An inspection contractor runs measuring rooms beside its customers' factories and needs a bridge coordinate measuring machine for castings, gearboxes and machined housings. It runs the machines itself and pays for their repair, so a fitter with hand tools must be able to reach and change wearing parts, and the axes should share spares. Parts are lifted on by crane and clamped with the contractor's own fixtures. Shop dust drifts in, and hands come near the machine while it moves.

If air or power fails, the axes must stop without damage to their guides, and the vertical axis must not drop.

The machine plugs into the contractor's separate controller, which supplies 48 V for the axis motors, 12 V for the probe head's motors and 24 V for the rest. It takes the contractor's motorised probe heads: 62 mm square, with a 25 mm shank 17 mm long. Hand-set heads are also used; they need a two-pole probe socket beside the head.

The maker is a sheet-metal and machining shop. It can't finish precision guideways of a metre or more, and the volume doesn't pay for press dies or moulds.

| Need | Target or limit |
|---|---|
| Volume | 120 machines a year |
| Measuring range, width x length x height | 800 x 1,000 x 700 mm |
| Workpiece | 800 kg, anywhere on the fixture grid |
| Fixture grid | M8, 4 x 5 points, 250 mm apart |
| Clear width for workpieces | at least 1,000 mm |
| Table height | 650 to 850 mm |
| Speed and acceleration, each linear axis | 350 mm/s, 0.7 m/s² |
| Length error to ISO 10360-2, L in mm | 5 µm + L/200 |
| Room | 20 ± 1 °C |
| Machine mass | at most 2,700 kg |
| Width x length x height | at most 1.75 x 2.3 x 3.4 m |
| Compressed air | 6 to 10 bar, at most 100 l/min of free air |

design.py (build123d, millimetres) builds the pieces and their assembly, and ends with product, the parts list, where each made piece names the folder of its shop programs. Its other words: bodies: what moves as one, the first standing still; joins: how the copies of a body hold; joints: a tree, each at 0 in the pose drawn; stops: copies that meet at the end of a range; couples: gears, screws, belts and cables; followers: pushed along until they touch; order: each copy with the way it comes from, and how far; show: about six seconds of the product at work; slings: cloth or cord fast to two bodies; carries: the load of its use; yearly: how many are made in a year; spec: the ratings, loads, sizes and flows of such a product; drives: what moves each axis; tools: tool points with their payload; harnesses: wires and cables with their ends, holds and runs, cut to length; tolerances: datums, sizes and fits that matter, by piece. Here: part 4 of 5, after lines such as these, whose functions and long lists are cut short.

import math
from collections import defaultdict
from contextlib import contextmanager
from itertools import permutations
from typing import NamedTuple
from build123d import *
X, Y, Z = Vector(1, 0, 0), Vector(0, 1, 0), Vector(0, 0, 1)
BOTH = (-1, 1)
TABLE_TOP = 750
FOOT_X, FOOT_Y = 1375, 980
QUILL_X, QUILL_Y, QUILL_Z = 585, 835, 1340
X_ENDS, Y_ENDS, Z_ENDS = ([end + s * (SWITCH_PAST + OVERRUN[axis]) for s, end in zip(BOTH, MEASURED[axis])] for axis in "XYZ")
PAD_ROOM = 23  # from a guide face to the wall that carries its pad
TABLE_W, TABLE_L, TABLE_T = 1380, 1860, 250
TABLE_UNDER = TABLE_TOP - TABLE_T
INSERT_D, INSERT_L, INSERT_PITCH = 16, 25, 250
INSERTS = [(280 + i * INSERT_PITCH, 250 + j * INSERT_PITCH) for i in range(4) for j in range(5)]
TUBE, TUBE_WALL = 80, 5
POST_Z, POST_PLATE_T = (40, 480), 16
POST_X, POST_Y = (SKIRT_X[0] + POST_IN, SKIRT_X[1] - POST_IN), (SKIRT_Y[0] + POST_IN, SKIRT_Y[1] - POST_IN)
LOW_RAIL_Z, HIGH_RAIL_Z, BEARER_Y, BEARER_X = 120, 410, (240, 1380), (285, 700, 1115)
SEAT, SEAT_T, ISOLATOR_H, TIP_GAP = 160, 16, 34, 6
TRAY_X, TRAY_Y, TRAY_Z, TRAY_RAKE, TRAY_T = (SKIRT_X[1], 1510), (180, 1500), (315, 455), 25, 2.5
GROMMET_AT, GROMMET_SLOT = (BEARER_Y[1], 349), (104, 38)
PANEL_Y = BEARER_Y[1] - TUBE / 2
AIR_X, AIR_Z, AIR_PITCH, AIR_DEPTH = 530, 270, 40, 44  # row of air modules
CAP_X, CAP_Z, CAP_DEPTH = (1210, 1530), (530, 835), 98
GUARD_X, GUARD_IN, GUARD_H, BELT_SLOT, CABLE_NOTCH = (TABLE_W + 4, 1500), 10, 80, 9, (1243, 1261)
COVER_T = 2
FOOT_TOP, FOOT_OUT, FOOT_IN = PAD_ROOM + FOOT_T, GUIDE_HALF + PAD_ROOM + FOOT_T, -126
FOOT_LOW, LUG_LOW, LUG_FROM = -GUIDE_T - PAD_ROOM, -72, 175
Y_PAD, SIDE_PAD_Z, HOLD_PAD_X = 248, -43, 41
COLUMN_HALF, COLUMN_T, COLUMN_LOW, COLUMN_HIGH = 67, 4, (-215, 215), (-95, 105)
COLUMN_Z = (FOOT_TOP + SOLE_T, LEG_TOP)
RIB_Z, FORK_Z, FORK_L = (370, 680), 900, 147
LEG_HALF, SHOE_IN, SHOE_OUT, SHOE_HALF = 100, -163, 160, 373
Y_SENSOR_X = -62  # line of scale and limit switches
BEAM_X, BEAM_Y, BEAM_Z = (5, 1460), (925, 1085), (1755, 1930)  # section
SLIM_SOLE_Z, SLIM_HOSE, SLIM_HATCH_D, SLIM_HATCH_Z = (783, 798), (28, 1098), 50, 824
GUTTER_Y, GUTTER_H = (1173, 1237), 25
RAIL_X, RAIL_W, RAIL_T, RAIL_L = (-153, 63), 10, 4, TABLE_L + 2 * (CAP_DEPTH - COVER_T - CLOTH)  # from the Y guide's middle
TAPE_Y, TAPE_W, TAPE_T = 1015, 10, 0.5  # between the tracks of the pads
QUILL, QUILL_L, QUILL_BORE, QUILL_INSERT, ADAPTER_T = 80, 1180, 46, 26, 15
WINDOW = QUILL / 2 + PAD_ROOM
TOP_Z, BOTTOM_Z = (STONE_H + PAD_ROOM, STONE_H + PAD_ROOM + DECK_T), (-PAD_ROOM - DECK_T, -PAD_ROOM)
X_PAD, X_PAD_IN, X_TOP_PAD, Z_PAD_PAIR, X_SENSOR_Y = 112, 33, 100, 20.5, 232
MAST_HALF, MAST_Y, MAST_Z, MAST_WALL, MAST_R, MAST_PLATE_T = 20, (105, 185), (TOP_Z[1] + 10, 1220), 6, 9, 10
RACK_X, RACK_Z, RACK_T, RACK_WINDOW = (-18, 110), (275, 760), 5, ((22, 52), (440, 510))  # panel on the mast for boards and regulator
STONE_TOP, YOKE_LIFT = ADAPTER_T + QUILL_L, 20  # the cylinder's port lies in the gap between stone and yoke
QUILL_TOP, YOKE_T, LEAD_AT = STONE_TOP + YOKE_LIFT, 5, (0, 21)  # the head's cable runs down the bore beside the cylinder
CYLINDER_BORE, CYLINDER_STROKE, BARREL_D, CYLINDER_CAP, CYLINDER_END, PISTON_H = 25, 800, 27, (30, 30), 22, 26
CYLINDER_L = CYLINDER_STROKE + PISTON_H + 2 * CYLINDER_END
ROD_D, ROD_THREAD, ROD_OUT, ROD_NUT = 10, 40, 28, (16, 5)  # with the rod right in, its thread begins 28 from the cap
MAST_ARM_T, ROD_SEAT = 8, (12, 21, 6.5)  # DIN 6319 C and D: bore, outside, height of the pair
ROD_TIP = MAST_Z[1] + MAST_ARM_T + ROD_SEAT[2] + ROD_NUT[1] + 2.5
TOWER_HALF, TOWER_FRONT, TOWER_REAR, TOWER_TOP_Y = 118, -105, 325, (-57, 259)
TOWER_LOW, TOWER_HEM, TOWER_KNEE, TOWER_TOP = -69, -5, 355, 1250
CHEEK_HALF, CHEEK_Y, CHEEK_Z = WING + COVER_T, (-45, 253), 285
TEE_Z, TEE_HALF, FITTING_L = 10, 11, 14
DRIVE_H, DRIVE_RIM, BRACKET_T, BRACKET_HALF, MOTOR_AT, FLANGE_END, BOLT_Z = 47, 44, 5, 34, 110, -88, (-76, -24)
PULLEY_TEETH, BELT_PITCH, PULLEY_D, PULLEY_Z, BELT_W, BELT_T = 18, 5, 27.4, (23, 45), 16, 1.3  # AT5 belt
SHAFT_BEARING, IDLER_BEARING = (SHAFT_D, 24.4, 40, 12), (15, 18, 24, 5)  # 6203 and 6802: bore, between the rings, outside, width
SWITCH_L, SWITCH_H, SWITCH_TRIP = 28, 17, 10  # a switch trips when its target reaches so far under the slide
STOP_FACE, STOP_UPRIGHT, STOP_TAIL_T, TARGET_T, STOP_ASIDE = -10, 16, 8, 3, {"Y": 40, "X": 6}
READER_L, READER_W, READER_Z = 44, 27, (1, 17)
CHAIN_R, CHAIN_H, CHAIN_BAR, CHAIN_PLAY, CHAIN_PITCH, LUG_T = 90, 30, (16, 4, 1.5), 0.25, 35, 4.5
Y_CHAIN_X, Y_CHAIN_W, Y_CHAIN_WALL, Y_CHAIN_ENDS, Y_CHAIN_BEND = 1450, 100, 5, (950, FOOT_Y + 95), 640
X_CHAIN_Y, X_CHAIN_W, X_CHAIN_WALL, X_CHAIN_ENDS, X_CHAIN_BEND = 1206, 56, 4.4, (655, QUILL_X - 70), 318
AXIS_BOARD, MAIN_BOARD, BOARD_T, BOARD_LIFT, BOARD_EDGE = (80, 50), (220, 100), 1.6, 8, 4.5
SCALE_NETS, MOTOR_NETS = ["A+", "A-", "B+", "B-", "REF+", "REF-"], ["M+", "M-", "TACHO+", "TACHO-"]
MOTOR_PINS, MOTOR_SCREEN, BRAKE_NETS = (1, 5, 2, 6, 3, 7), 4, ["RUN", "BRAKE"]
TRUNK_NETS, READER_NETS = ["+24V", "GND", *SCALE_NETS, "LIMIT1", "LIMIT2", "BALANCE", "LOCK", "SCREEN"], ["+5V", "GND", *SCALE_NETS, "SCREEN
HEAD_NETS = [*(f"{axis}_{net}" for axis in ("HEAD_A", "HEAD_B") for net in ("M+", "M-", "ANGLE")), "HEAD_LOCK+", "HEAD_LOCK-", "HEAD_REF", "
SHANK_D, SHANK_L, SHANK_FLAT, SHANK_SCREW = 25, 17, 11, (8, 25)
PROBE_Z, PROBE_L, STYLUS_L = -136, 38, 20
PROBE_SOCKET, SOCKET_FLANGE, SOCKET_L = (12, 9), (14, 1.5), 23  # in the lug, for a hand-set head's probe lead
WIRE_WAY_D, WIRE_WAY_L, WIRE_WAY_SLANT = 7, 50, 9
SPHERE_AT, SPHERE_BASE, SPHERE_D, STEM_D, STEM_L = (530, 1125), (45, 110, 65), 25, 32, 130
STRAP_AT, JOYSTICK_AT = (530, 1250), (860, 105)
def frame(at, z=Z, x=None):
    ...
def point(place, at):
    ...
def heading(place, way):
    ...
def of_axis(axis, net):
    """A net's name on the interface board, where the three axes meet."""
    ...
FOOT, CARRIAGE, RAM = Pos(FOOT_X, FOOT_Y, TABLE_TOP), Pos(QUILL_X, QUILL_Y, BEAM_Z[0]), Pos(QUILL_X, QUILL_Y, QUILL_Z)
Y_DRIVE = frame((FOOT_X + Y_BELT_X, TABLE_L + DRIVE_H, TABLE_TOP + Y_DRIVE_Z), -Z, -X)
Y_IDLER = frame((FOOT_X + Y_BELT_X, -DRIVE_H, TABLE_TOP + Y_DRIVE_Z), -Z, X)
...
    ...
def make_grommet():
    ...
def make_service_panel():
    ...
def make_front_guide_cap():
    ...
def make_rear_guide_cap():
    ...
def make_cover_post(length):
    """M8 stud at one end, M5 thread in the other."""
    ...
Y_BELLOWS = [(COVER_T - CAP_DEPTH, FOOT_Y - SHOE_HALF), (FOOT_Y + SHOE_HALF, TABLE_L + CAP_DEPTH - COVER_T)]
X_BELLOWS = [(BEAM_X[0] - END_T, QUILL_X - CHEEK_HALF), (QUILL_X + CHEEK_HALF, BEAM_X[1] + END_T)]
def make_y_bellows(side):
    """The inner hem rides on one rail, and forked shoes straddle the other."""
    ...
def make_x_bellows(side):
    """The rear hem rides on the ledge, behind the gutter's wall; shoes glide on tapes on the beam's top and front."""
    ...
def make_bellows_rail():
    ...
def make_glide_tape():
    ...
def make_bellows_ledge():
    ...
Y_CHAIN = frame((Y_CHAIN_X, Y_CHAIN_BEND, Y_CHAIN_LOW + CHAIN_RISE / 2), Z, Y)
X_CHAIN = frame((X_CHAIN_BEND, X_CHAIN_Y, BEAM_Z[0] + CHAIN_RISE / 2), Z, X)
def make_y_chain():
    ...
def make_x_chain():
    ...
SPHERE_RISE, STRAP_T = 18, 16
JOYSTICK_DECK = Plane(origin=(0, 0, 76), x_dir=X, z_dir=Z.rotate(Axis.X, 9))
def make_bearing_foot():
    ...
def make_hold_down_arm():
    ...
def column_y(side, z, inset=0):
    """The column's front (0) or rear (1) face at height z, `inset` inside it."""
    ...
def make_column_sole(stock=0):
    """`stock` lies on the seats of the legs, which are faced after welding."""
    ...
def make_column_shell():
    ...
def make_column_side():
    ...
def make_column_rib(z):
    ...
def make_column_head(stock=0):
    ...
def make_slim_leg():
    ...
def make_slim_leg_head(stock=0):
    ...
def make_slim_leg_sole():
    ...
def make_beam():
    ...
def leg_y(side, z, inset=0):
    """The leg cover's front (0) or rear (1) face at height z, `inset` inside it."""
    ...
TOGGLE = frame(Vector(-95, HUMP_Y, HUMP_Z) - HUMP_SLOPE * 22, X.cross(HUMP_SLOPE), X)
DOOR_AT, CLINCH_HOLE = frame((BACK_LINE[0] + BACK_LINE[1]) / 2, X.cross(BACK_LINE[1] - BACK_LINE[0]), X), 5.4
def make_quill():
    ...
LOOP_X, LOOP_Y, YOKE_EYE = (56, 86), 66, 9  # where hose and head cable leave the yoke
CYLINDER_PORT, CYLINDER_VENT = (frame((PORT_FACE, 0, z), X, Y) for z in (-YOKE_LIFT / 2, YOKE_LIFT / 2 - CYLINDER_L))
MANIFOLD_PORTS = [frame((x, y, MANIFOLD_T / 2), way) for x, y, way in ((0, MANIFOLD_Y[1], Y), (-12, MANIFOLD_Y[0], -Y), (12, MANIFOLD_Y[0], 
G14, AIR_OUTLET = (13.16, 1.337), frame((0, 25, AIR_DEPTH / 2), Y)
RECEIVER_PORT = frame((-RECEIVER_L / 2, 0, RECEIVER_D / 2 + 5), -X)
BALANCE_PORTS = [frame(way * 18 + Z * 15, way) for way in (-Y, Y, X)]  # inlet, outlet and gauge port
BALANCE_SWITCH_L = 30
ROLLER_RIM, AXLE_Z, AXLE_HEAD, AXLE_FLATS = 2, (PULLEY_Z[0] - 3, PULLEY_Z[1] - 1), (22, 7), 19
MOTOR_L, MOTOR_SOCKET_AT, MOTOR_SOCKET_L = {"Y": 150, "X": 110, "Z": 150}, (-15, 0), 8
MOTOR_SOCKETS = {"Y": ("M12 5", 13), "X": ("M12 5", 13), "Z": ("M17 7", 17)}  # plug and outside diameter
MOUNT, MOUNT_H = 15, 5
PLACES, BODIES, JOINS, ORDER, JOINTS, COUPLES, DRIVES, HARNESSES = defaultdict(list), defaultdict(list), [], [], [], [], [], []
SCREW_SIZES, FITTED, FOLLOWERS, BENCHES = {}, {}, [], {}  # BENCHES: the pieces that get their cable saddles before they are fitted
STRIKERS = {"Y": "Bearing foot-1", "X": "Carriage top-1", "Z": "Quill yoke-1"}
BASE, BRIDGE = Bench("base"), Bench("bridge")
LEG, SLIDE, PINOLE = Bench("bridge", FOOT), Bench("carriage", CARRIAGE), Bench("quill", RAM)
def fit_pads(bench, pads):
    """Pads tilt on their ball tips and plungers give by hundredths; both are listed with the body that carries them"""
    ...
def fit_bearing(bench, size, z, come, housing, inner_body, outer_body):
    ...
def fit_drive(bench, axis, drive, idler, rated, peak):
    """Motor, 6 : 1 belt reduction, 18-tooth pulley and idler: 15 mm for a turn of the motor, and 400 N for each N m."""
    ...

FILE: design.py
def fit_belt(bench, axis, drive, idler, clamp, travel_way, screws=CLAMP_SCREWS):
    """The endless belt goes over the flanges while the idler wheel is still loose; then the axle is screwed on and turned to tension it. The clamp plate takes nine teeth."""
    idler_body, axle = f"{axis} idler", bench.on(idler * AXLE_TURN[axis])
    with axle.group(f"{axis} idler wheel", Z, 10) as wheel:
        roller = wheel.put("Idler roller", body=idler_body)
        upper = fit_bearing(wheel, 6802, AXLE_Z[1] - IDLER_BEARING[3], Z, roller, None, idler_body)
        pin = wheel.put("Idler axle", travel=28, press=[upper])  # a tube backs the inner ring through the empty lower seat
        JOINS.append([fit_bearing(wheel, 6802, PULLEY_Z[0] + 1, -Z, roller, None, idler_body), pin, "press"])  # a flat ram takes both rings at once
        wheel.put("Idler spacer", Pos(0, 0, AXLE_Z[0]), -Z, 6)
    belt = bench.put(f"{axis} belt", drive, "threaded")
    axle.screw(AXLE_SCREW)
    COUPLES.append({"follows": idler_body, "drive": f"{axis} pulley", "between": [roller, FITTED[axis + " pulley"]], "belt": belt})
    plate = clamp.put("Belt clamp", come=[Z * 3, Y * -20])
    clamp.screw(screws)
    hub = bench.place * drive
    sense = heading(hub, Z).cross(clamp.place.position - hub.position).dot(travel_way)
    COUPLES.insert(0, {"follows": f"{axis} pulley", "drive": axis, "between": [FITTED[axis + " pulley"], plate], "belt": belt, "ratio": math.copysign(360 / (PULLEY_TEETH * BELT_PITCH), sense)})


def fit_sensors(bench, axis, switches, reader=None):
    FITTED[axis + " switches"] = []
    for place in switches:
        FITTED[axis + " switches"].append(bench.on(place).put("Limit switch", come=Y, travel=15))
        bench.on(place).screw(SWITCH_SCREWS)
    if reader:
        bench.on(reader).put("Read head block", come=-Z, travel=10)
        bench.on(reader).screw(READER_BLOCK_SCREWS)
        fit_reader(bench.on(reader), axis)


def fit_reader(bench, axis):
    FITTED[axis + " reader"] = bench.put("Read head", come=-Y, travel=10)
    bench.screw(READER_SCREWS)


def fit_stops(bench, axis, stops):
    damper, FITTED[axis + " dampers"] = DAMPERS[axis], []
    for n, (stop, side_up) in enumerate(zip(map(bench.on, stops), (Location(), Pos(0, 0, TARGET_T) * Rot(180, 0, 0))), 1):
        if axis in STOP_ASIDE:
            stop.put(f"{axis} switch target", side_up, travel=10)
            stop = stop.on(Pos(0, 0, TARGET_T))
        stop.put(STOP_BLOCKS[axis], travel=10)
        stop.screw(damper.screws())
        name, unit = f"{axis} damper {n}", stop.on(damper.place)
        case, rod = unit.copy(f"{axis} damper"), unit.copy(f"{axis} damper rod", body=name)
        unit.step([case, rod], Z, damper.length)
        unit.put(f"Locknut M{damper.d}", Pos(0, 0, STOP_FACE), Z, damper.stroke - STOP_FACE + 1)
        JOINTS.append({"name": name, "type": "slide", "on": bench.body, "moves": name, "at": unit.place.position, "axis": heading(unit.place, Z), "range": [-damper.stroke, 0]})
        FOLLOWERS.append({"joint": name, "between": [rod, STRIKERS[axis]], "toward": 1})
        FITTED[axis + " dampers"].append(case)


def fit_manifold(bench, axis):
    bench.put("Air manifold", travel=20)
    bench.screw(MANIFOLD_SCREWS)
    FITTED[axis + " manifold"] = [bench.on(port).put("Fitting 4" if k else "Fitting 6", travel=4) for k, port in enumerate(MANIFOLD_PORTS)]


def fit_board(bench, piece, size):
    for x, y, _ in board_screws(size).at:
        bench.put("Board spacer", Pos(x, y, -BOARD_LIFT), Z, 7)
    board = bench.put(piece, travel=20)
    bench.screw(board_screws(size))
    return board


def build_base():
    with BASE.group("stand") as jig:
        sides = []
        for i, corners in enumerate(((0, 3), (1, 2))):
            with jig.group(f"stand side {i + 1}", X, 50) as side:
                front = side.put("Stand post", POST_PLACES[corners[0]])
                rails = [side.put("Tray rail" if i and z == HIGH_RAIL_Z else "Long rail", long_rail_at(POST_X[i], z), Y, 50, weld=[front]) for z in (LOW_RAIL_Z, HIGH_RAIL_Z)]
                rear = side.put("Stand post", POST_PLACES[corners[1]], Y, 50, weld=rails)
                for post, corner in zip((front, rear), corners):
                    side.put("Post plate", POST_PLACES[corner] * Pos(0, 0, POST_Z[0] - POST_PLATE_T), -Z, 20, weld=[post])
            sides.append([front, rear, rails[1], rails[1]])
            if not i:
                spots = [(y, LOW_RAIL_Z) for y in POST_Y] + [(y, HIGH_RAIL_Z) for y in BEARER_Y]
                cross = [jig.put("Cross rail", frame((POST_X[0] + TUBE / 2, y, z), X, -Y), X, 50, weld=[to]) for (y, z), to in zip(spots, sides[0])]
        JOINS.extend([a, b, "weld"] for a, b in zip(cross, sides[1]))
        seats = [(BEARER_X[1], 0), (BEARER_X[0], 1), (BEARER_X[2], 1), (BEARER_X[0], 0), (BEARER_X[2], 0)]
        for x, k in seats:
            jig.put("Isolator seat", Pos(x, BEARER_Y[k], HIGH_RAIL_Z + TUBE / 2), weld=[cross[2 + k]])
        jig.put("Service panel", come=-Y, weld=[cross[3]])
    for place in POST_PLACES:
        with BASE.on(place).group(f"foot {len(PLACES['Levelling foot']) + 1}", -Z, 70) as aside:
            aside.put("Levelling foot")
            aside.put("Foot nut", Pos(0, 0, POST_Z[0] - POST_PLATE_T - 8), Z, 75)
    on_seats = [BASE.on(Pos(x, BEARER_Y[k], TABLE_UNDER - ISOLATOR_H)) for x, k in seats]
    mounts = [seat.put("Isolator") for seat in on_seats[:3]]
    for n, seat in enumerate(on_seats[3:], 1):
        with seat.group(f"tip stop {n}", Z, 20) as aside:
            aside.put("Tip stop")
            aside.put("Tip stop nut", come=-Z, travel=20)
    row = ["Shut-off valve", "Water separator", "Fine filter", "Main regulator", "Solenoid valve", "Pressure switch", "Axis regulators"]
    BASE.step([BASE.copy(piece, place) for piece, place in zip(row, AIR_MODULES)], Y, 60)
    BASE.screw(*(AIR_SCREWS.moved(place) for place in AIR_MODULES))
    for piece, place, s in (("Air inlet", AIR_MODULES[0], 1), ("Air plug", AIR_MODULES[-1], -1)):
        BASE.on(place * frame((s * AIR_PITCH / 2, 0, AIR_DEPTH / 2), X * s, Y)).put(piece, travel=10)
    FITTED["regulators"] = [BASE.put("Fitting 6", place * AIR_OUTLET, Z, 5) for place in AIR_MODULES[-3:]]
    BASE.on(RECEIVER).put("Air receiver")
    BASE.on(RECEIVER).screw(RECEIVER_SCREWS)
    FITTED["receiver"] = [BASE.on(port).put("Fitting 6", travel=5) for port in (AIR_MODULES[5] * AIR_OUTLET, RECEIVER * RECEIVER_PORT)]
    fit_board(BASE.on(MAIN_BOARD_AT), "Interface board", MAIN_BOARD)
    table = BASE.put("Table", rests=mounts[:3])
    for x, y in INSERTS:
        BASE.put("Table insert", Pos(x, y, TABLE_TOP - INSERT_L - 0.5), travel=30, glue=[table])
    BASE.put("Y scale", frame((FOOT_X + Y_SENSOR_X, sum(Y_ENDS) / 2, TABLE_TOP), Z, Y), glue=[table])
    for x in RAIL_X:
        BASE.put("Bellows rail", frame((FOOT_X + x, TABLE_L / 2, TABLE_TOP + RAIL_T / 2), Z, Y), glue=[table])  # with an elastic adhesive
    fit_drive(BASE, "Y", Y_DRIVE, Y_IDLER, 225, 450)
    BASE.put("Right skirt", come=X, travel=60)
    BASE.put("Chain tray", come=X, travel=60)
    BASE.screw(TRAY_SCREWS, *(s for s in SKIRT_SCREWS if s.way == -X))
    BASE.put("Grommet", come=X, travel=10)

def build_bridge():
    with LEG.group("bearing foot", Z, 200) as foot:
        foot.put("Bearing foot")
        FITTED["foot bench"] = foot
        fit_sensors(foot, "Y", Y_SWITCHES, Y_READER)
        fit_pads(foot, [pad for chain in Y_PADS for pad in chain[1:]])
    for s, chain, screws in zip(BOTH, Y_PADS, HOLD_SCREWS):
        with LEG.group(f"hold-down {'front' if s < 0 else 'rear'}", -Z, 40) as arm:
            arm.put("Hold-down arm", Pos(0, s * Y_PAD, FOOT_LOW))
            fit_pads(arm, chain[:1])
        LEG.screw(screws)
    fit_stops(BASE, "Y", Y_STOPS)
    LEG.put("Y belt anchor", come=-Z, travel=30)
    LEG.screw(ANCHOR_SCREWS)
    fit_belt(BASE, "Y", Y_DRIVE, Y_IDLER, LEG.on(Y_CLAMP), Y)
    fit_manifold(LEG.on(Y_MANIFOLD), "Y")
    with LEG.group("cable stay", Z, 60) as stay:
        BENCHES[stay.put("Cable stay")] = stay
    LEG.screw(STAY_SCREWS)
    with LEG.group("Y chain", X, 20) as aside:
        aside.put("Y energy chain", FOOT.inverse() * Y_CHAIN, body="base")
        aside.put("Y tow arm", travel=20)
        aside.bolt(Y_CHAIN_SCREWS[1].moved(FOOT.inverse()))
    ORDER[-1] = {"put": ["@Y chain"], "from": -Y, "travel": 30}
    LEG.screw(Y_TOW_SCREWS)
    BASE.bolt(Y_CHAIN_SCREWS[0])
    with LEG.group("column") as jig:
        shell = jig.put("Column shell")
        for piece in ("Lower column rib", "Upper column rib"):
            jig.put(piece, come=X, travel=140, weld=[shell])
        side = jig.put("Column side", come=X, weld=[shell])
        jig.put("Column sole", come=-Z, weld=[shell, side])
        jig.put("Column head", weld=[shell, side])
        jig.post_pads(side, COLUMN_POSTS)
    LEG.dowel(COLUMN_DOWELS, "Bearing foot-1")
    LEG.screw(COLUMN_SCREWS)
    FITTED["Y board"] = fit_board(LEG.on(Y_BOARD), "Axis board", AXIS_BOARD)
    with BRIDGE.group("slim leg") as jig:
        leg = jig.put("Slim leg")
        jig.put("Slim leg sole", come=-Z, weld=[leg])
        jig.put("Slim leg head", weld=[leg])
        fit_pads(jig, [SLIM_PAD])
    for dowels, head in zip(BEAM_DOWELS, ("Slim leg head-1", "Column head-1")):
        BRIDGE.dowel(dowels, head)
    beam = BRIDGE.put("Beam")  # the fixed side pads of Y set it square
    for at in BEAM_BOLTS[0].at + BEAM_BOLTS[1].at:
        BRIDGE.put("Beam washer", frame(at, -Z), travel=10)
    BRIDGE.screw(*BEAM_BOLTS)
    BRIDGE.put("X scale", Pos(sum(X_ENDS) / 2, QUILL_Y + X_SENSOR_Y, BEAM_Z[1]), glue=[beam])


def build_carriage():
    with SLIDE.group("carriage top") as plate:
        plate.put("Carriage top")
        fit_sensors(plate, "X", X_SWITCHES, X_READER)
        fit_pads(plate, TOP_PADS + Z_PADS[1][2:])
    with SLIDE.group("carriage rear", Y) as plate:
        plate.put("Carriage rear")
        fit_pads(plate, REAR_PADS)
    with SLIDE.group("carriage front", -Z, 240) as plate:
        plate.put("Carriage front")
        fit_pads(plate, FRONT_PADS)
        fit_reader(plate.on(Z_READER), "Z")
    walls = ("Carriage front-1", "Carriage rear-1")
    for dowels, wall in zip(TOP_DOWELS, walls):
        SLIDE.dowel(dowels, wall)
    SLIDE.screw(*TOP_SCREWS)
    with SLIDE.group("carriage bottom", -Z) as plate:
        plate.put("Carriage bottom")
        fit_pads(plate, [UNDER_PAD] + Z_PADS[0][2:])
    for dowels, wall in zip(BOTTOM_DOWELS, walls):
        SLIDE.dowel(dowels, wall)
    SLIDE.screw(*BOTTOM_SCREWS)
    for y, z, out in ((TAPE_Y, BEAM_Z[1], Z), (BEAM_Y[0], sum(BEAM_Z) / 2, -Y)):
        BRIDGE.put("Glide tape", frame((sum(BEAM_X) / 2, y, z), out, X), [out * 3, X * -BEAM_X[1]], glue=["Beam-1"])
    fit_stops(BRIDGE, "X", X_STOPS)
    fit_manifold(SLIDE.on(X_MANIFOLD), "X")
    clamp = SLIDE.on(X_CLAMP)
    clamp.put("Leaf shim")
    clamp.put("Belt leaf")
    clamp.screw(LEAF_SCREWS)
    clamp.put("Nut plate", come=-X)
    SLIDE.put("X tow arm", come=Y)
    SLIDE.screw(X_TOW_SCREWS)
    fit_drive(BRIDGE, "X", X_DRIVE, X_IDLER, 115, 345)
    fit_belt(BRIDGE, "X", X_DRIVE, X_IDLER, clamp, X, X_CLAMP_SCREWS)
    for piece, place, screws in (("Drive guard", X_DRIVE, DRIVE_GUARD_SCREWS), ("Idler guard", X_IDLER, IDLER_GUARD_SCREWS)):
        BRIDGE.on(place).put(piece)
        BRIDGE.on(place).screw(screws)
    for s, name, screws in zip(BOTH, ("Left", "Right"), END_SCREWS):
        BRIDGE.put(f"{name} beam end plate", come=X * s)
        BRIDGE.screw(screws)
    with BRIDGE.group("gutter", -Z) as jig:
        jig.put("Bellows ledge", come=-Z, weld=[jig.put("Chain gutter")])  # stitch-welded
        FITTED["gutter bench"] = jig
    BRIDGE.screw(GUTTER_SCREWS)
    BRIDGE.put("X energy chain", X_CHAIN, "threaded")
    BRIDGE.bolt(X_CHAIN_SCREWS[0])
    BRIDGE.on(body="carriage").bolt(X_CHAIN_SCREWS[1])


def build_quill():
    with PINOLE.group("quill", Z, 700) as quill:
        stone = quill.put("Quill")
        quill.put("Z scale", frame((QUILL / 2, Z_READER.position.Y, BEAM_Z[0] + Z_READER.position.Z - sum(Z_ENDS) / 2), X, Z), X, 10, glue=[stone])
        for corner in QUILL_CORNERS:
            quill.put("Yoke spacer", Pos(*corner, STONE_TOP), travel=10)
        with quill.group("balance cylinder", Z, CYLINDER_L + 20) as aside:
            barrel = aside.on(Pos(0, 0, QUILL_TOP))
            hanger = aside.on(RAM.inverse() * CARRIAGE, "carriage")
            aside.step([barrel.copy("Balance cylinder"), hanger.copy("Balance cylinder rod", Pos(0, 0, ROD_TIP))], Z, 0)
            FITTED["cylinder"] = barrel.on(CYLINDER_PORT).put("Cylinder fitting", travel=6)
            aside.put("Quill yoke", travel=520)
            barrel.put("Cylinder nut", Pos(0, 0, YOKE_T), Z, 500)
            under_arm = hanger.on(frame(Z * MAST_Z[1], -Z))
            under_arm.put("Rod nut", Pos(0, 0, ROD_SEAT[2]), -Z, ROD_THREAD)
            under_arm.put("Spherical seat", come=-Z, travel=ROD_THREAD)
        quill.screw(YOKE_SCREWS)
        quill.put("Yoke grommet", Pos(*LEAD_AT, QUILL_TOP), Z, 10)
    PINOLE.put("Head adapter", come=-Z)
    PINOLE.screw(ADAPTER_SCREWS)
    with SLIDE.group("quill gate", -Y) as plate:
        BENCHES[plate.put("Quill gate")] = plate
        fit_pads(plate, Z_PADS[0][:2] + Z_PADS[1][:2])
    SLIDE.screw(FACE_SCREWS)
    with SLIDE.group("mast", [Z * 30, Y * 250]) as jig:
        mast = jig.put("Mast")
        jig.put("Mast foot", come=-Z, weld=[mast])
        jig.put("Mast arm", weld=[mast])
        jig.post_pads(mast, *MAST_POSTS)
        fit_stops(jig, "Z", Z_STOPS)
        fit_sensors(jig, "Z", Z_SWITCHES)
    SLIDE.screw(MAST_SCREWS)
    fit_manifold(SLIDE.on(Z_MANIFOLD), "Z")
    fit_drive(SLIDE, "Z", Z_DRIVE, Z_IDLER, 115, 345)  # the cylinder carries the quill's 189 N at 4.6 bar; the brake alone holds 600 N
    fit_belt(SLIDE, "Z", Z_DRIVE, Z_IDLER, PINOLE.on(Z_CLAMP), Z)
    over_arm = SLIDE.on(Pos(0, 0, MAST_Z[1] + MAST_ARM_T))
    over_arm.put("Spherical seat", travel=20)
    over_arm.put("Rod nut", Pos(0, 0, ROD_SEAT[2]), Z, 20)  # tightened with the belt taut and the quill right up, where the rod finds its own line
    SLIDE.put("Mast panel", come=Y)
    SLIDE.screw(RACK_SCREWS)
    FITTED["X board"], FITTED["Z board"] = (fit_board(SLIDE.on(place), "Axis board", AXIS_BOARD) for place in (X_BOARD, Z_BOARD))
    regulator = SLIDE.on(BALANCE)
    regulator.put("Balance regulator")
    regulator.screw(BALANCE_SCREWS)
    FITTED["balance"] = [regulator.on(port).put(piece, travel=5) for port, piece in zip(BALANCE_PORTS, ("Fitting 4", "Fitting 6", "Balance switch"))]


def fit_head():
    """The socket's wires are soldered before its housing goes on. The head's cable hangs out of the quill and is plugged in before the shank goes home."""
    with PINOLE.group("socket housing", X, 20) as aside:
        aside.put("Socket housing")
        aside.on(SOCKET_AT).put("Probe socket", travel=SOCKET_L + 2)
    PINOLE.screw(HOUSING_SCREWS)
    PINOLE.step([PINOLE.copy("Head body"), PINOLE.copy("Head swivel", body="swivel"), PINOLE.copy("Head wrist", body="wrist")], -Z, 45)
    for clamp in SHANK_CLAMPS:
        PINOLE.on(clamp).put("Set screw M8x25", Pos(0, 0, SHANK_FLAT + SHANK_SCREW[1]), Z, 30)


def fit_covers():
    LEG.posts(INNER_POSTS, OUTER_POSTS, COLUMN_POSTS)
    for s, side, end, posts in ((-1, "Inner", "Front", [INNER_POSTS]), (1, "Outer", "Rear", [OUTER_POSTS, COLUMN_POSTS])):
        with LEG.group(f"{side.lower()} half of the leg cover", Y * s, 2 * SHOE_HALF) as half:
            panel = half.put(f"{side} leg cover")
            half.put("Cover fork", frame((0, leg_y(s > 0, FORK_Z, COVER_T), FORK_Z), Z, X * -s), X * -s, weld=[panel])
            half.put(f"{end} leg cover", come=Y * s, weld=[panel])
        LEG.screw(*(p.screws for p in posts))
    BRIDGE.on(SLIM_HATCH).put("Hatch plug", travel=12)
    for place in PAN_SCREWS.places():
        SLIDE.put("Spacer", place * Pos(0, 0, -PAN_SCREWS.grip), -Z, 20)
    SLIDE.put("Carriage pan", come=-Z, travel=500)
    SLIDE.screw(PAN_SCREWS)
    SLIDE.posts(*FACE_POSTS, *MAST_POSTS)
    with SLIDE.group("tower", Z, TOWER_TOP - TOWER_LOW) as tower:
        left = tower.put("Tower side", Pos(COVER_T - 2 * TOWER_HALF, 0))
        strips = [tower.put(piece, come=X, weld=[left]) for piece in ("Tower front", "Tower back")]
        tower.put("Tower side", come=X, weld=strips)
        for x, y, _ in DOOR_SCREWS.at:
            tower.on(DOOR_AT).put("Clinch nut M4", frame((x, y, -COVER_T), -Z), -Z, 5, press=strips[1:])
        tower.on(TOGGLE).put("Toggle switch", come=[Z * -11.5, Y * -17 + Z * -34])
        tower.on(TOGGLE).put("Switch nut", come=[Z * 10, Y * 17 + Z * 34])
    SLIDE.screw(*(p.screws for p in FACE_POSTS + MAST_POSTS))
    SLIDE.on(DOOR_AT).put("Tower door")
    SLIDE.on(DOOR_AT).screw(DOOR_SCREWS)
    for s, name, screws in zip(BOTH, ("Left", "Right"), CHEEK_SCREWS):
        with SLIDE.group(f"{name.lower()} cheek", [X * s * 10, Z * 260]) as cheek:
            cheek.put("Bellows collar", Pos(min(s, 0) * (CHEEK_HALF + TOWER_HALF + 0.5), 0), Y, weld=[cheek.put(f"{name} cheek")])
        SLIDE.screw(screws)
    for s, name, span, screws in zip(BOTH, ("Left", "Right"), X_BELLOWS, HOOD_SCREWS):
        pleats = BRIDGE.put(f"{name} X bellows", frame((span[0], QUILL_Y, BEAM_Z[0]), X, Y), Z, 260, "carriage", glue=[f"{name} cheek-1"])
        BRIDGE.put(f"{name} beam cap", come=X * s, glue=[pleats])
        BRIDGE.screw(screws)
    BASE.posts(*CAP_POSTS)
    BASE.on(Y_IDLER).posts(IDLER_POST)
    BASE.on(Y_IDLER).put("Nut M8", frame(Vector(IDLER_POST.at[0]) - Y * BRACKET_T, -Y), -Y, 10)
    for s, name, span, posts in zip(BOTH, ("Front", "Rear"), Y_BELLOWS, CAP_POSTS):
        pleats = BASE.put(f"{name} Y bellows", frame((FOOT_X, span[1], TABLE_TOP), -Y, X), Z, 320, glue=[f"{name} leg cover-1"])
        BASE.put(f"{name} guide cap", come=[Z * -(GUARD_H + 5), Y * s * (CAP_DEPTH + GUARD_IN)], glue=[pleats])
        BASE.screw(posts.screws)
    BASE.screw(IDLER_POST.screws.moved(Y_IDLER))
    for name, out in (("Left", -X), ("Front", -Y), ("Rear", Y)):
        BASE.put(f"{name} skirt", come=out)
        BASE.screw(*(s for s in SKIRT_SCREWS if s.way == -out))


def lay_the_table():
    wrist = PINOLE.on(body="wrist")
    wrist.put("Touch probe", Pos(0, 0, PROBE_Z), -Z, 10)
    wrist.put("Stylus", Pos(0, 0, PROBE_Z - PROBE_L), -Z, 10)
    master, clamp, height = BASE.on(Pos(*SPHERE_AT, TABLE_TOP)), BASE.on(Pos(*STRAP_AT, TABLE_TOP)), SPHERE_BASE[2]
    master.put("Sphere base")
    master.put("Sphere stem", Pos(0, 0, height), Z, 15)
    master.put("Reference sphere", Pos(0, 0, height + STEM_L), Z, 10)
    clamp.put("Clamp stud", Pos(0, 0, 112), Z, 20)
    clamp.put("Step block", Pos(0, 20), rests=["Table-1"])  # the strap also clamps it
    clamp.put("Strap clamp", Pos(0, 0, height))
    clamp.put("Washer M8", Pos(0, 0, height + STRAP_T))
    clamp.put("Nut M8", Pos(0, 0, height + STRAP_T + 1.6))
    box, deck_at = BASE.on(Pos(*JOYSTICK_AT, TABLE_TOP)), Location(JOYSTICK_DECK)
    box.step([box.copy("Joystick case"), box.copy("Joystick keypad"), box.copy("Joystick lever", deck_at * Pos(-12, 64, 12)), box.copy("Stop button", deck_at * Pos(27, 86, 12))], Z, 40)
    JOINS.append(["Joystick case-1", "Table-1", "rests"])


# ======== Wiring and air lines. The controller stands apart and plugs into J1 to J3 of the interface board.
COLOURS = ["white", "brown", "green", "yellow", "grey", "pink", "blue", "red", "black", "violet", "grey-pink", "red-blue"]  # DIN 47100
CUT_LENGTHS = {
    "Air": [145, 200, 271, 322, 104, 443, 384, 505, 396, 200, 155, 115, 299, 225, 235, 175, 290], "Y front pads 1": [85, 215], "Y front pads 2": [80],
    "Y front pads 3": [146, 60], "Y front pads 4": [37, 85], "Y rear pads 1": [85, 215], "Y rear pads 2": [80], "Y rear pads 3": [146, 60], "Y rear pads 4": [37, 85],
    "X left pads 1": [130], "X left pads 2": [200], "X left pads 3": [75], "X left pads 4": [88], "X right pads 1": [140], "X right pads 2": [200],
    "X right pads 3": [75], "X right pads 4": [88], "X lower pad 1": [115], "Z lower pads 1": [160, 125, 111, 64], "Z lower pads 2": [19], "Z lower pads 3": [51],
    "Z lower pads 4": [51], "Z lower pads 5": [19], "Z lower pads 6": [51], "Z upper pads 1": [63, 178], "Z upper pads 2": [19], "Z upper pads 3": [51],
    "Z upper pads 4": [51], "Z upper pads 5": [19], "Z upper pads 6": [51], "Slim leg pad": [370, 350, 384, 520, 286, 286, 286, 1235], "Balance feed": [245],
    "Balance cylinder": [605, 255, 190], "Motors": [145, 250, 271, 322, 104, 443, 384, 535, 395, 115, 125, 140, 115, 335, 265, 460, 225, 375],
    "Signals": [145, 145, 271, 322, 104, 443, 384, 480, 396, 115, 155, 190, 235, 140, 195, 305, 190, 120, 185, 255, 57], "Quill cable": [605, 57, 340, 205, 1225, 215],
    "Receiver hose": [160, 270], "Balance switch": [240], "Y read head": [225],
    "Y limit 1": [125, 215], "Y limit 2": [125, 145, 160], "X read head": [165], "X limit 1": [150], "X limit 2": [150, 110], "Z read head": [240, 290],
    "Z limit 1": [145, 211, 211, 260], "Z limit 2": [260], "Solenoid valve": [310], "Pressure switch": [245], "Lock switch": [390], "Joystick cord": [1120],
}
Y_LANE, X_LANE, COLUMN_TIES = 25, 17, (420, 800)
SOLID_HOSTS = ("Table", "Bearing foot", "Carriage top", "Quill gate")
HEAD_PLUGS = Vector(LOOP_X[1], RACK_REAR + 10, 590)  # the quill's own cable begins on the mast panel


def placed(bench, *points):
    return [point(bench.place, p) for p in points]


def hose(d, start, end):
    return {"kind": f"PU hose {d}x{ {4: 2.5, 6: 4}[d]}", "d": d, "from": start, "to": end}


def cable(kind, d, start, end, nets, pins=None, amps=(), far_nets=None, far_pins=None):
    """The net SCREEN, if there is one, comes last and takes the drain wire."""
    count, pins, amps = len(nets) - nets.count("SCREEN"), pins or range(1, len(nets) + 1), [*amps, *[0.02] * len(nets)]
    names = [net if net == far else f"{net}>{far}" for net, far in zip(nets, far_nets or nets)]
    cores = zip(names, map(str, pins), map(str, far_pins or pins), COLOURS[:count] + ["screen"], amps)
    return {"kind": f"{count}x{kind}", "d": d, "from": start, "to": end, "cores": list(map(list, cores))}


class Tie(NamedTuple):
    host: str
    at: tuple
    out: Vector
    along: Vector


class Harness:
    def __init__(self, name, *cables, **more):
        self.ends, self.holds, self.runs, self.lengths = {}, {}, [], iter(CUT_LENGTHS.get(name, []))
        HARNESSES.append({"name": name, "ends": self.ends, "holds": self.holds, "runs": self.runs, "cables": list(cables), **more})

    def socket(self, name, board, ref):
        self.ends[name] = {"board": board, "ref": ref, "keyed": "polarised housing, and a label on plug and socket"}
        return name

    def end(self, name, by, copy, place, at=(0, 0, 0), out=Z, **more):
        self.ends[name] = {"on": copy, "by": by, "at": point(place, at), "out": heading(place, out), **more}
        return name

    def fitting(self, name, copy, at=(0, 0, FITTING_L), out=Z):
        piece, number = copy.rsplit("-", 1)
        return self.end(name, "fitting", copy, PLACES[piece][int(number) - 1], at, out)

    def pad(self, name, pad, out):
        """The hose is pushed in while the pad can still be reached."""
        self.fitting(name, FITTED[id(pad)], out * TEE_HALF + Z * TEE_Z, out)
        self.ends[name]["after"] = FITTED[id(pad)]
        return name

    def way(self, bench, stops, d):
        return [self.tie(bench, *stop, d) if isinstance(stop, Tie) else point(bench.place, stop) for stop in stops]

    def fork(self, bench, at, along, **more):
        name = f"h{len(self.holds) + 1}"
        self.holds[name] = {"at": point(bench.place, at), "along": heading(bench.place, Vector(along).normalized()), **more}
        return name

    def tie(self, bench, host, at, out, along, d, come=None):
        """A tie on a saddle that is screwed to the host at `at`; d is the bundle's size."""
        (piece, number), place, bench = host.rsplit("-", 1), frame(at, out, along), BENCHES.get(host, bench)
        screw = (SADDLE_SCREW._replace(length=10) if piece in SOLID_HOSTS else SADDLE_SCREW).moved(place)
        saddle, last = bench.put("Tie saddle", place, come or out, 3), bench.screw(screw)
        SADDLE_THREADS[piece].append(screw.moved(PLACES[piece][int(number) - 1].inverse() * bench.place))
        return self.fork(bench, Vector(at) + out * (MOUNT_H + d / 2 + 0.2), along, tie=saddle, **({"after": last} if piece == "Cable stay" or bench.steps is FITTED["foot bench"].steps else {}))

    def run(self, *way, **how):
        via = [item for stop in way[:-1] for item in ([stop, next(self.lengths, 0)] if isinstance(stop, str) else [stop])] + [way[-1]]
        self.runs.append({"via": via, **how} if how else via)
        return way[-1]

    def column_ties(self, x, d):
        along = Vector(0, COLUMN_HIGH[1] - COLUMN_LOW[1], COLUMN_Z[1] - COLUMN_Z[0]).normalized()
        return [self.tie(LEG, "Column shell-1", (x, column_y(1, z), z), along.cross(X), along, d) for z in COLUMN_TIES]

    def chain(self, copy, ties, bend, way):
        spots = [self.holds[name]["at"] for name in ties]
        length = sum((spot - bend.position).dot(way) for spot in spots) + math.pi * CHAIN_R
        self.runs.append({"via": [ties[0], round(length) + 2, ties[1]], "chain": True, "in": copy})

    def main_way(self, lane, sizes):
        """From the stand through both chains to the carriage, in lane -1, 0 or 1. Gives the ties at which branches leave."""
        x, y, x_lane = Y_CHAIN_X + lane * Y_LANE, GROMMET_AT[0] + lane * Y_LANE, X_CHAIN_Y + lane * X_LANE
        stand = self.tie(BASE, "Tray rail-1", (POST_X[1] - 15, y, HIGH_RAIL_Z - TUBE / 2), -Z, X, sizes[0])
        tray = [self.tie(BASE, "Chain tray-1", at + (Y_CHAIN_LOW,), Z, along, d, [Z * 10, Y * (TRAY_Y[1] + MOUNT - at[1])])
                for at, along, d in (((TRAY_X[0] + 75, y), X, sizes[0]), ((x, 1250), -Y, sizes[1]), ((x, Y_CHAIN_ENDS[0] + 30), -Y, sizes[1]))]
        tow = self.tie(LEG, "Y tow arm-1", (x - FOOT_X, Y_TOW_Y[1] - 15, Y_CHAIN_TOP), -Z, -Y, sizes[1])
        rise, column_x = sum(STAY_X) / 2 + lane * Y_LANE, lane * 22 - 12
        stay, column = [self.tie(LEG, "Cable stay-1", (rise, STAY_Y, z), Y, Z, sizes[1]) for z in (-75, 28)], self.column_ties(column_x, sizes[2])
        gutter = [self.tie(BRIDGE, "Chain gutter-1", (at, x_lane, BEAM_Z[0]), Z, -X, sizes[3]) for at in (1080, X_CHAIN_ENDS[0] + 30)]
        carriage = self.tie(SLIDE, "X tow arm-1", (X_TOW_X[1] - 15, x_lane - QUILL_Y, CHAIN_RISE), -Z, -X, sizes[3])
        self.run(stand, tray[0], Vector(x - 20, y - 22, Y_CHAIN_LOW + 12), *tray[1:], cover="ties")
        self.chain("Y energy chain-1", (tray[2], tow), Y_CHAIN, Y)
        self.run(tow, *placed(LEG, (rise - 22, 220, -236), (rise - 3, 300, -205)), *stay, *placed(LEG, (rise - 12, 310, 95), (column_x + 50, 250, 225)), *column,
                 *placed(LEG, (column_x, 165, 940), (column_x - 30, 192 + 6 * lane, 1012), (column_x - 110, 215 + 13 * lane, 1024)), *gutter, cover="ties")
        self.chain("X energy chain-1", (gutter[1], carriage), X_CHAIN, X)
        return stand, tray[0], stay[1], column[1], carriage

    def quill_loop(self, x, d):
        """Hangs between mast panel and yoke."""
        ties = [self.tie(SLIDE, "Mast panel-1", (x, MAST_Y[1], RACK_Z[1] - 15), -Y, -Z, d), self.tie(PINOLE, "Quill yoke-1", (x, LOOP_Y, QUILL_TOP - 25), Y, Z, d)]
        self.run(ties[0], *placed(SLIDE, (x, 176, 545), (x, 125, 495), (x, 75, 545)), ties[1])
        return ties


def lay_signals():
    kind, nets, head_amps = "0.14 screened chain cable, twisted pairs", TRUNK_NETS, (0.3, 0.3, 0.01, 0.3, 0.3, 0.01, 0.3, 0.3)
    h = Harness("Signals", *(cable(kind, 6, f"{axis} trunk", f"{axis} board", [of_axis(axis, net) for net in nets], amps=(0.1, 0.1), far_nets=nets) for axis in "YXZ"),
                cable(kind, 6, "head cable", "mast", HEAD_NETS, amps=head_amps))
    stand, _, stay, _, carriage = h.main_way(-1, (14.4, 14.4, 12.5, 12.5))
    fork = h.fork(BASE, (1110, 1392, 318), (1, -0.2, 0.4))
    for k, (name, x) in enumerate((("Y trunk", 1032), ("X trunk", 1005), ("Z trunk", 978), ("head cable", 942))):
        h.run(h.socket(name, "Interface board-1", f"J{4 + k}"), Vector(x + 14, 1392 + 5 * k, 283), Vector(x + 48, 1404 + 8 * k, 295), fork)
    h.run(fork, stand)
    boards = {axis: h.socket(f"{axis} board", FITTED[axis + " board"], "J1") for axis in "YXZ"}
    h.run(stay, *placed(LEG, (75, 322, 74), (25, 303, 82)), h.tie(LEG, "Bearing foot-1", (-50, 285, FOOT_TOP), Z, -X, 6), *placed(LEG, (-115, 245, 70), (-135, 130, 125)), boards["Y"])
    fork = h.run(carriage, *placed(SLIDE, (25, 352, 206), (66, 338, 245)), h.fork(SLIDE, (78, 308, 292), (0.1, -0.7, 0.7)))
    h.run(fork, *placed(SLIDE, (80, 255, 332)), boards["X"])
    h.run(fork, *placed(SLIDE, (80, 275, 365), (80, 245, 410)), boards["Z"])
    below = h.tie(SLIDE, "Mast panel-1", (HEAD_PLUGS.X, RACK_REAR, HEAD_PLUGS.Z - 90), Y, Z, 6)
    h.run(fork, *placed(SLIDE, (98, 266, 370), (94, 225, 445)), below, h.end("mast", "push-pull 14", "Mast panel-1", CARRIAGE, HEAD_PLUGS, -Z, mates="Quill cable.mast"))

    links = [[net, f"head.{HEAD_NETS.index(net) + 1}", f"socket.{pin}", f"AWG28 PTFE {colour}", 0.02] for pin, (net, colour) in enumerate(zip(("PROBE", "PROBE_RETURN"), COLOURS), 1)]
    h = Harness("Quill cable", cable(kind, 6, "mast", "head", HEAD_NETS, amps=head_amps), wires=links)
    above, loop = h.tie(SLIDE, "Mast panel-1", (HEAD_PLUGS.X, RACK_REAR, HEAD_PLUGS.Z + 90), Y, Z, 6), h.quill_loop(LOOP_X[1], 6)
    h.run(h.end("mast", "push-pull 14", "Mast panel-1", CARRIAGE, HEAD_PLUGS, mates="Signals.mast"), above, *placed(SLIDE, (86, 244, 765), (86, 212, 805)), loop[0])
    beside = [(0, (QUILL_BORE + CYLINDER_CAP[0]) / 4, QUILL_TOP - down) for down in (2 * YOKE_LIFT, CYLINDER_L + 10)]
    grommet = h.fork(PINOLE, (*LEAD_AT, QUILL_TOP + YOKE_T / 2), -Z, by="Yoke grommet-1")
    h.run(loop[1], *placed(PINOLE, (43, 48, QUILL_TOP + 60)), grommet, *placed(PINOLE, *beside, (0, -17, 265), (0, 17, 195), (0, -12, 135)),
          h.end("head", "push-pull 14", "Head body-1", RAM, Z * SHANK_L, fitted_in_place=True))
    h.run("head", *placed(PINOLE, (9, -5, 95), *(point(WIRE_RISER, Z * z) for z in (60, 0)), *(point(WIRE_WAY, Z * z) for z in (8 - WIRE_WAY_L, 0))),
          h.end("socket", "solder", "Probe socket-1", RAM * SOCKET_AT, Z * -SOCKET_L, -Z, row=Y, pitch=2.5), cover="twisted")

def lay_motor_cables():
    h = Harness("Motors", *(cable("0.5 screened servo chain cable, twisted pairs, the tacho's pair in a screen of its own", 6.5, f"{axis} plug", f"{axis} motor",
                                  [of_axis(axis, net) for net in MOTOR_NETS + brake + ["SCREEN"]], [*MOTOR_PINS[:4 + len(brake)], MOTOR_SCREEN],
                                  [amps, amps, 0.01, 0.01] + [0.25] * len(brake), far_pins=range(1, 8))
                            for axis, amps, brake in (("Y", 3.1, []), ("X", 1.6, []), ("Z", 1.6, BRAKE_NETS))))
    stand, tray, _, column, carriage = h.main_way(1, (13.5, 11, 11, 6.5))
    plugs = {axis: h.end(f"{axis} motor", MOTOR_SOCKETS[axis][0], f"{axis} motor-1", place * Pos(MOTOR_AT, 0), (*MOTOR_SOCKET_AT, -BRACKET_T - MOTOR_L[axis] - MOTOR_SOCKET_L), -Z, **angled)
             for axis, place, angled in (("Y", Y_DRIVE, {"exit": -X}), ("X", X_DRIVE, {}), ("Z", CARRIAGE * Z_DRIVE, {"exit": -Z}))}
    fork = h.fork(BASE, (1135, 1425, 315), (0.6, 0, 0.8))
    for k, axis in enumerate("YXZ"):
        h.run(h.socket(f"{axis} plug", "Interface board-1", f"J{8 + k}"), Vector(1108 - 17 * k, 1408 + 2 * k, 260), fork)
    h.run(fork, stand)
    under = [h.tie(BASE, "Table-1", (x, y, TABLE_UNDER), -Z, Y, 6.5) for x, y in ((1350, 1600), (1255, 1830))]
    h.run(tray, Vector(1425, 1440, 365), Vector(1390, 1510, 460), *under, Vector(sum(CABLE_NOTCH) / 2, 1900, CAP_Z[0]), Vector(1250, 1907, 660), Vector(1247, 1907, 750), plugs["Y"])
    h.run(column, plugs["X"])
    h.run(carriage, *placed(SLIDE, (25, 392, 208), (55, 388, 255), (20, 350, 290), (-40, 305, 290)), plugs["Z"])


def lay_air():
    h = Harness("Air", *(hose(6, f"{axis} regulator", f"{axis} manifold") for axis in "YXZ"))
    stand, _, stay, _, carriage = h.main_way(0, (12.5, 12.5, 10.2, 10.2))
    first = h.tie(BASE, "Cross rail-4", (930, BEARER_Y[1], HIGH_RAIL_Z - TUBE / 2), -Z, X, 12.5)
    for axis, outlet, module in zip("YXZ", FITTED["regulators"], AIR_MODULES[-3:]):
        h.run(h.fitting(f"{axis} regulator", outlet), point(module, (-16, 76, 26)), first)
    h.run(first, stand)
    inlets = {axis: h.fitting(f"{axis} manifold", FITTED[axis + " manifold"][0]) for axis in "YXZ"}
    h.run(stay, *placed(LEG, (120, 316, 66), (124, 280, 86)), h.tie(LEG, "Bearing foot-1", (112, 160, FOOT_TOP), Z, -Y, 6), *placed(LEG, (132, 50, 52), (133, 4, 5)), inlets["Y"])
    h.run(carriage, *placed(SLIDE, (2, 370, 188), (14, 358, 155), (5, 320, 136)), inlets["X"])
    h.run(carriage, *placed(SLIDE, (0, 370, 218), (10, 345, 268), (26, 250, 264)), inlets["Z"])

    def line(name, bench, source, pads, ways):
        """Hoses from a manifold's outlet, and on from pad to pad."""
        for k, (pad, way) in enumerate(zip(pads, ways)):
            h = Harness(f"{name} {k + 1}", hose(4, "from", "to"))
            h.run(h.pad("from", pads[k - 1], X) if k else h.fitting("from", source), *h.way(bench, way, 4), h.pad("to", pad, -X))

    for s, name, pads, source in zip(BOTH, ("front", "rear"), Y_PADS, FITTED["Y manifold"][1:]):
        line(f"Y {name} pads", FITTED["foot bench"], source, pads,
             [[(129, s * 16, -135), Tie("Bearing foot-1", (112, s * 42, FOOT_LOW), -Z, (Y * s - X).normalized()), (88, s * 80, -143), (85, s * 150, -132)],
              [(84, s * 282, -111)], [(86, s * 203, -80), (92, s * 191, -5), Tie("Bearing foot-1", (68, s * 189, PAD_ROOM), -Z, -X)],
              [Tie("Bearing foot-1", (-46, s * 189, PAD_ROOM), -Z, -X), (-84, s * 202, 2)]])
    over = [[[(s * 68, 260, 155), (s * 58, 240, 186)], [(s * 58, 98, 186), (s * 70, 81, 172)]] for s in BOTH]
    line("X left pads", SLIDE, FITTED["X manifold"][2], X_PADS[0], [[(-20, 293, 28), (-52, 263, 32)], *over[0], []])
    line("X right pads", SLIDE, FITTED["X manifold"][3], X_PADS[1], [[(57, 305, 56), (50, 290, 30), (60, 263, 42)], *over[1], []])
    line("X lower pad", SLIDE, FITTED["X manifold"][1], X_PADS[2], [[(14, 288, 25), (26, 264, 8), (37, 246, -10)]])
    ring = [[], [(-48, -42)], [(-48, 42)], [], [(48, 42)]]
    down = [(58, 70, 268), Tie("Carriage top-1", (72, 20, TOP_Z[1]), Z, -Y), (70, -18, 232), (60, -42, 229), (58, -55, 200), *(Tie("Quill gate-1", (60, -WINDOW, z), Y, -Z) for z in (150, 40))]
    across = [Tie("Carriage top-1", (56, 73, TOP_Z[1]), Z, Vector(0.3, -1, 0).normalized()), (62, 0, 239), (53, -36, 231), (52, -44, 205)]
    for name, pads, source, feed in (("lower", Z_PADS[0], 1, down), ("upper", Z_PADS[1], 2, across)):
        line(f"Z {name} pads", SLIDE, FITTED["Z manifold"][source], pads, [feed, *([(*p, point(pads[0].fitting, Z * TEE_Z).Z) for p in way] for way in ring)])

    h = Harness("Slim leg pad", hose(4, "from", "to"))
    along = [h.tie(FITTED["gutter bench"], "Chain gutter-1", (1020 - 285 * k, GUTTER_Y[0], BEAM_Z[0] + 13), -Y, -X, 4) for k in range(4)]
    h.run(h.fitting("from", FITTED["Y manifold"][3]), *placed(LEG, (133, -62, -45), (133, -48, 35), (95, 10, 95)), h.tie(LEG, "Column side-1", (COLUMN_HALF, 130, 170), X, (Y + Z).normalized(), 4),
          *placed(LEG, (60, 205, 240), (-30, 196, 320)), *h.column_ties(-51, 4), *placed(LEG, (-53, 150, 960), (-85, 170, 1015), (-170, 185, 1018)), *along,
          Vector(55, 1135, 1783), *(Vector(*SLIM_HOSE, z) for z in (BEAM_Z[0], SLIM_SOLE_Z[0])), h.pad("to", SLIM_PAD, -X))
    h = Harness("Balance feed", hose(4, "from", "to"))
    h.run(h.fitting("from", FITTED["Z manifold"][3]), *placed(SLIDE, (28, 162, 420), (29, 187, 480)), h.fitting("to", FITTED["balance"][0]))
    h = Harness("Balance cylinder", hose(6, "from", "to"))
    loop = h.quill_loop(LOOP_X[0], 6)
    h.run(h.fitting("from", FITTED["balance"][1]), *placed(SLIDE, (50, 216, 750), (55, 196, 780)), loop[0])
    h.run(loop[1], *placed(PINOLE, *((x, y, QUILL_TOP + z) for x, y, z in ((60, 66, 20), (72, 38, 36), (74, 10, 16), (56, 0, -7)))), h.fitting("to", FITTED["cylinder"]))
    h = Harness("Receiver hose", hose(6, "from", "to"))
    h.run(h.fitting("from", FITTED["receiver"][0]), point(AIR_MODULES[5], (22, 74, 20)), h.tie(BASE, "Service panel-1", (600, PANEL_Y, 350), Y, -X, 6),
          Vector(480, 1350, 340), Vector(445, 1312, 300), h.fitting("to", FITTED["receiver"][1]))


def lay_sensors():
    def lead(name, board, ref, copy, place, at, out, kind, d, nets, pins=None, amps=(), by="lead"):
        h = Harness(name, cable(kind, d, "plug", "unit", nets, pins, amps))
        return h, h.end("unit", by, copy, place, at, out), h.socket("plug", board, ref)

    under_foot = [Tie("Bearing foot-1", (-66, s * 150, PAD_ROOM), -Z, Y * -s) for s in BOTH]
    ways = {"Y": [[(-90, 52, 10), (-135, 55, 18), (-145, 58, 65), (-122, 60, 96)],  # read head, far and near limit switch
                  [(-64, 195, 20), under_foot[1], (-110, 112, 13), (-138, 100, 50), (-120, 84, 96)],
                  [(-64, -195, 20), under_foot[0], Tie("Bearing foot-1", (-108, -20, PAD_ROOM), -Z, (Y - X).normalized()), (-138, 12, 50), (-120, 34, 96)]],
            "X": [[(48, 234, 205), (60, 246, 270)], [(104, 232, 207), (92, 235, 280)],
                  [(-104, 232, 207), (-80, 232, 232), Tie("Carriage top-1", (0, 236, TOP_Z[1]), Z, X), (42, 232, 275)]],
            "Z": [[(57, 38, 150), (58, 42, 215), Tie("Carriage top-1", (70, 130, TOP_Z[1]), Z, Y), (76, 210, 245), (72, 262, 300), (66, 248, 370)],
                  [(20, 97, 1068), *(Tie("Mast-1", (MAST_HALF, 150, 990 - 210 * k), X, -Z) for k in range(3)), (35, 170, 520), (45, 215, 470), (68, 240, 430), (88, 228, 388)],
                  [(20, 97, 457), (38, 165, 452), (38, 205, 450), (28, 232, 420), (40, 228, 388)]]}
    for axis, bench, reader, switches in (("Y", FITTED["foot bench"], Y_READER, Y_SWITCHES), ("X", SLIDE, X_READER, X_SWITCHES), ("Z", SLIDE, Z_READER, Z_SWITCHES)):
        h, unit, plug = lead(f"{axis} read head", FITTED[axis + " board"], "J2", FITTED[axis + " reader"], bench.place * reader, (-READER_L / 2, 0, sum(READER_Z) / 2), -X,
                             "0.08 screened cable, twisted pairs", 4.3, READER_NETS, amps=(0.12, 0.12))
        h.run(unit, *h.way(bench, ways[axis][0], 4.3), plug)
        for n in (1, 2):
            h, unit, plug = lead(f"{axis} limit {n}", FITTED[axis + " board"], f"J{2 + n}", FITTED[axis + " switches"][-n], bench.place * switches[-n], (-SWITCH_L / 2, 0, SWITCH_H / 2), -X,
                                 "0.14 cable", 3.3, ["+24V", "GND", f"LIMIT{n}"])
            h.run(unit, *h.way(bench, ways[axis][n], 3.3), plug)
    for k, (piece, nets, pins) in enumerate((("Solenoid valve", ["AIR_ON", "GND"], (1, 2)), ("Pressure switch", ["STOP1", "AIR_OK"], (1, 3)))):
        h, unit, plug = lead(piece, "Interface board-1", f"J{11 + k}", piece + "-1", AIR_MODULES[4 + k], (0, -45, 37), Z, "0.25 cable", 3.8, nets, pins, (0.08, 0.08))
        h.run(unit, *(Vector(x, 1415 - 12 * k, 232 - 8 * k) for x in (730 + 35 * k, 890)), plug)
    h, unit, plug = lead("Lock switch", FITTED["Z board"], "J5", "Toggle switch-1", CARRIAGE * TOGGLE, (0, -11, -12), -Y, "0.14 cable", 3.1, ["+24V", "LOCK"], by="spade 4.8")
    h.run(unit, *placed(SLIDE, (-85, 380, 280), (-50, 290, 275), (5, 245, 330), (22, 250, 405), (42, 232, 418)), plug)
    h, unit, plug = lead("Balance switch", FITTED["Z board"], "J6", FITTED["balance"][2], CARRIAGE * BALANCE * BALANCE_PORTS[2], Z * BALANCE_SWITCH_L, Z, "0.14 cable", 3.1, ["+24V", "BALANCE"], (1, 4), (0.03, 0.03))
    h.run(unit, *placed(SLIDE, (-42, 215, 540), (-5, 240, 495), (55, 245, 445)), plug)
    h = Harness("Joystick cord", {"kind": "screened data cable", "d": 5, "from": "box", "to": "controller", "amps": 0.2})
    x = JOYSTICK_AT[0]
    h.ends["controller"] = {"by": "open", "at": Vector(430, 30, 3), "out": X}
    h.run(h.end("box", "lead", "Joystick case-1", Pos(*JOYSTICK_AT, TABLE_TOP) * Location(JOYSTICK_DECK), (0, -110, -14), -Y),
          Vector(x, -50, 740), Vector(x - 30, -45, 350), Vector(x - 150, -20, 70), "controller")


def lay_wiring():
    for lay in (lay_air, lay_motor_cables, lay_signals, lay_sensors):
        lay()
    for harness in HARNESSES[:-1]:
        harness["after"] = ORDER[-1]["put"][0]


for stage in (build_base, build_bridge, build_carriage, build_quill, lay_wiring, fit_head, fit_covers, lay_the_table):
    stage()


def copies(piece, shape):
    return [place * shape for place in PLACES[piece]]


if __name__ == "__main__":
    assembly = Compound(children=[
        *copies("Table", make_table()),  # Table
        *copies("Beam", make_beam()),  # Beam
        *copies("Quill", make_quill()),  # Quill
        *copies("Table insert", make_table_insert()),  # Table insert
        *copies("Stand post", make_stand_post()),  # Stand post
        *copies("Long rail", make_long_rail()),  # Long rail
        *copies("Tray rail", make_tray_rail()),  # Tray rail
        *copies("Cross rail", make_cross_rail()),  # Cross rail
        *copies("Post plate", make_post_plate()),  # Post plate
        *copies("Isolator seat", make_isolator_seat()),  # Isolator seat
        *copies("Service panel", make_service_panel()),  # Service panel
        *copies("Levelling foot", make_levelling_foot()),  # Levelling foot
        *copies("Isolator", make_isolator()),  # Isolator
        *copies("Tip stop", make_tip_stop()),  # Tip stop
        *copies("Front skirt", make_front_skirt()),  # Front skirt
        *copies("Rear skirt", make_rear_skirt()),  # Rear skirt
        *copies("Left skirt", make_left_skirt()),  # Left skirt
        *copies("Right skirt", make_right_skirt()),  # Right skirt
        *copies("Chain tray", make_chain_tray()),  # Chain tray
        *copies("Front guide cap", make_front_guide_cap()),  # Front guide cap
        *copies("Rear guide cap", make_rear_guide_cap()),  # Rear guide cap
        *copies("Grommet", make_grommet()),  # Grommet
        *copies("Cover post 35", make_cover_post(35)),  # Cover post 35
        *copies("Cover post 76", make_cover_post(76)),  # Cover post 76
        *copies("Cover post 81", make_cover_post(81)),  # Cover post 81
        *copies("Cover post 91", make_cover_post(91)),  # Cover post 91
        *copies("Cover post 96", make_cover_post(96)),  # Cover post 96
        *copies("Front Y bellows", make_y_bellows(0)),  # Front Y bellows
        *copies("Rear Y bellows", make_y_bellows(1)),  # Rear Y bellows
        *copies("Left X bellows", make_x_bellows(0)),  # Left X bellows
        *copies("Right X bellows", make_x_bellows(1)),  # Right X bellows
        *copies("Bellows rail", make_bellows_rail()),  # Bellows rail
        *copies("Bellows ledge", make_bellows_ledge()),  # Bellows ledge
        *copies("Glide tape", make_glide_tape()),  # Glide tape
        *copies("Y energy chain", make_y_chain()),  # Y energy chain
        *copies("X energy chain", make_x_chain()),  # X energy chain
        *copies("Bearing foot", make_bearing_foot()),  # Bearing foot
        *copies("Hold-down arm", make_hold_down_arm()),  # Hold-down arm
        *copies("Column sole", make_column_sole()),  # Column sole
        *copies("Column shell", make_column_shell()),  # Column shell
        *copies("Column side", make_column_side()),  # Column side
        *copies("Post pad", make_post_pad()),  # Post pad
        *copies("Lower column rib", make_column_rib(RIB_Z[0])),  # Lower column rib
        *copies("Upper column rib", make_column_rib(RIB_Z[1])),  # Upper column rib
        *copies("Column head", make_column_head()),  # Column head
        *copies("Slim leg", make_slim_leg()),  # Slim leg
        *copies("Slim leg head", make_slim_leg_head()),  # Slim leg head
        *copies("Slim leg sole", make_slim_leg_sole()),  # Slim leg sole
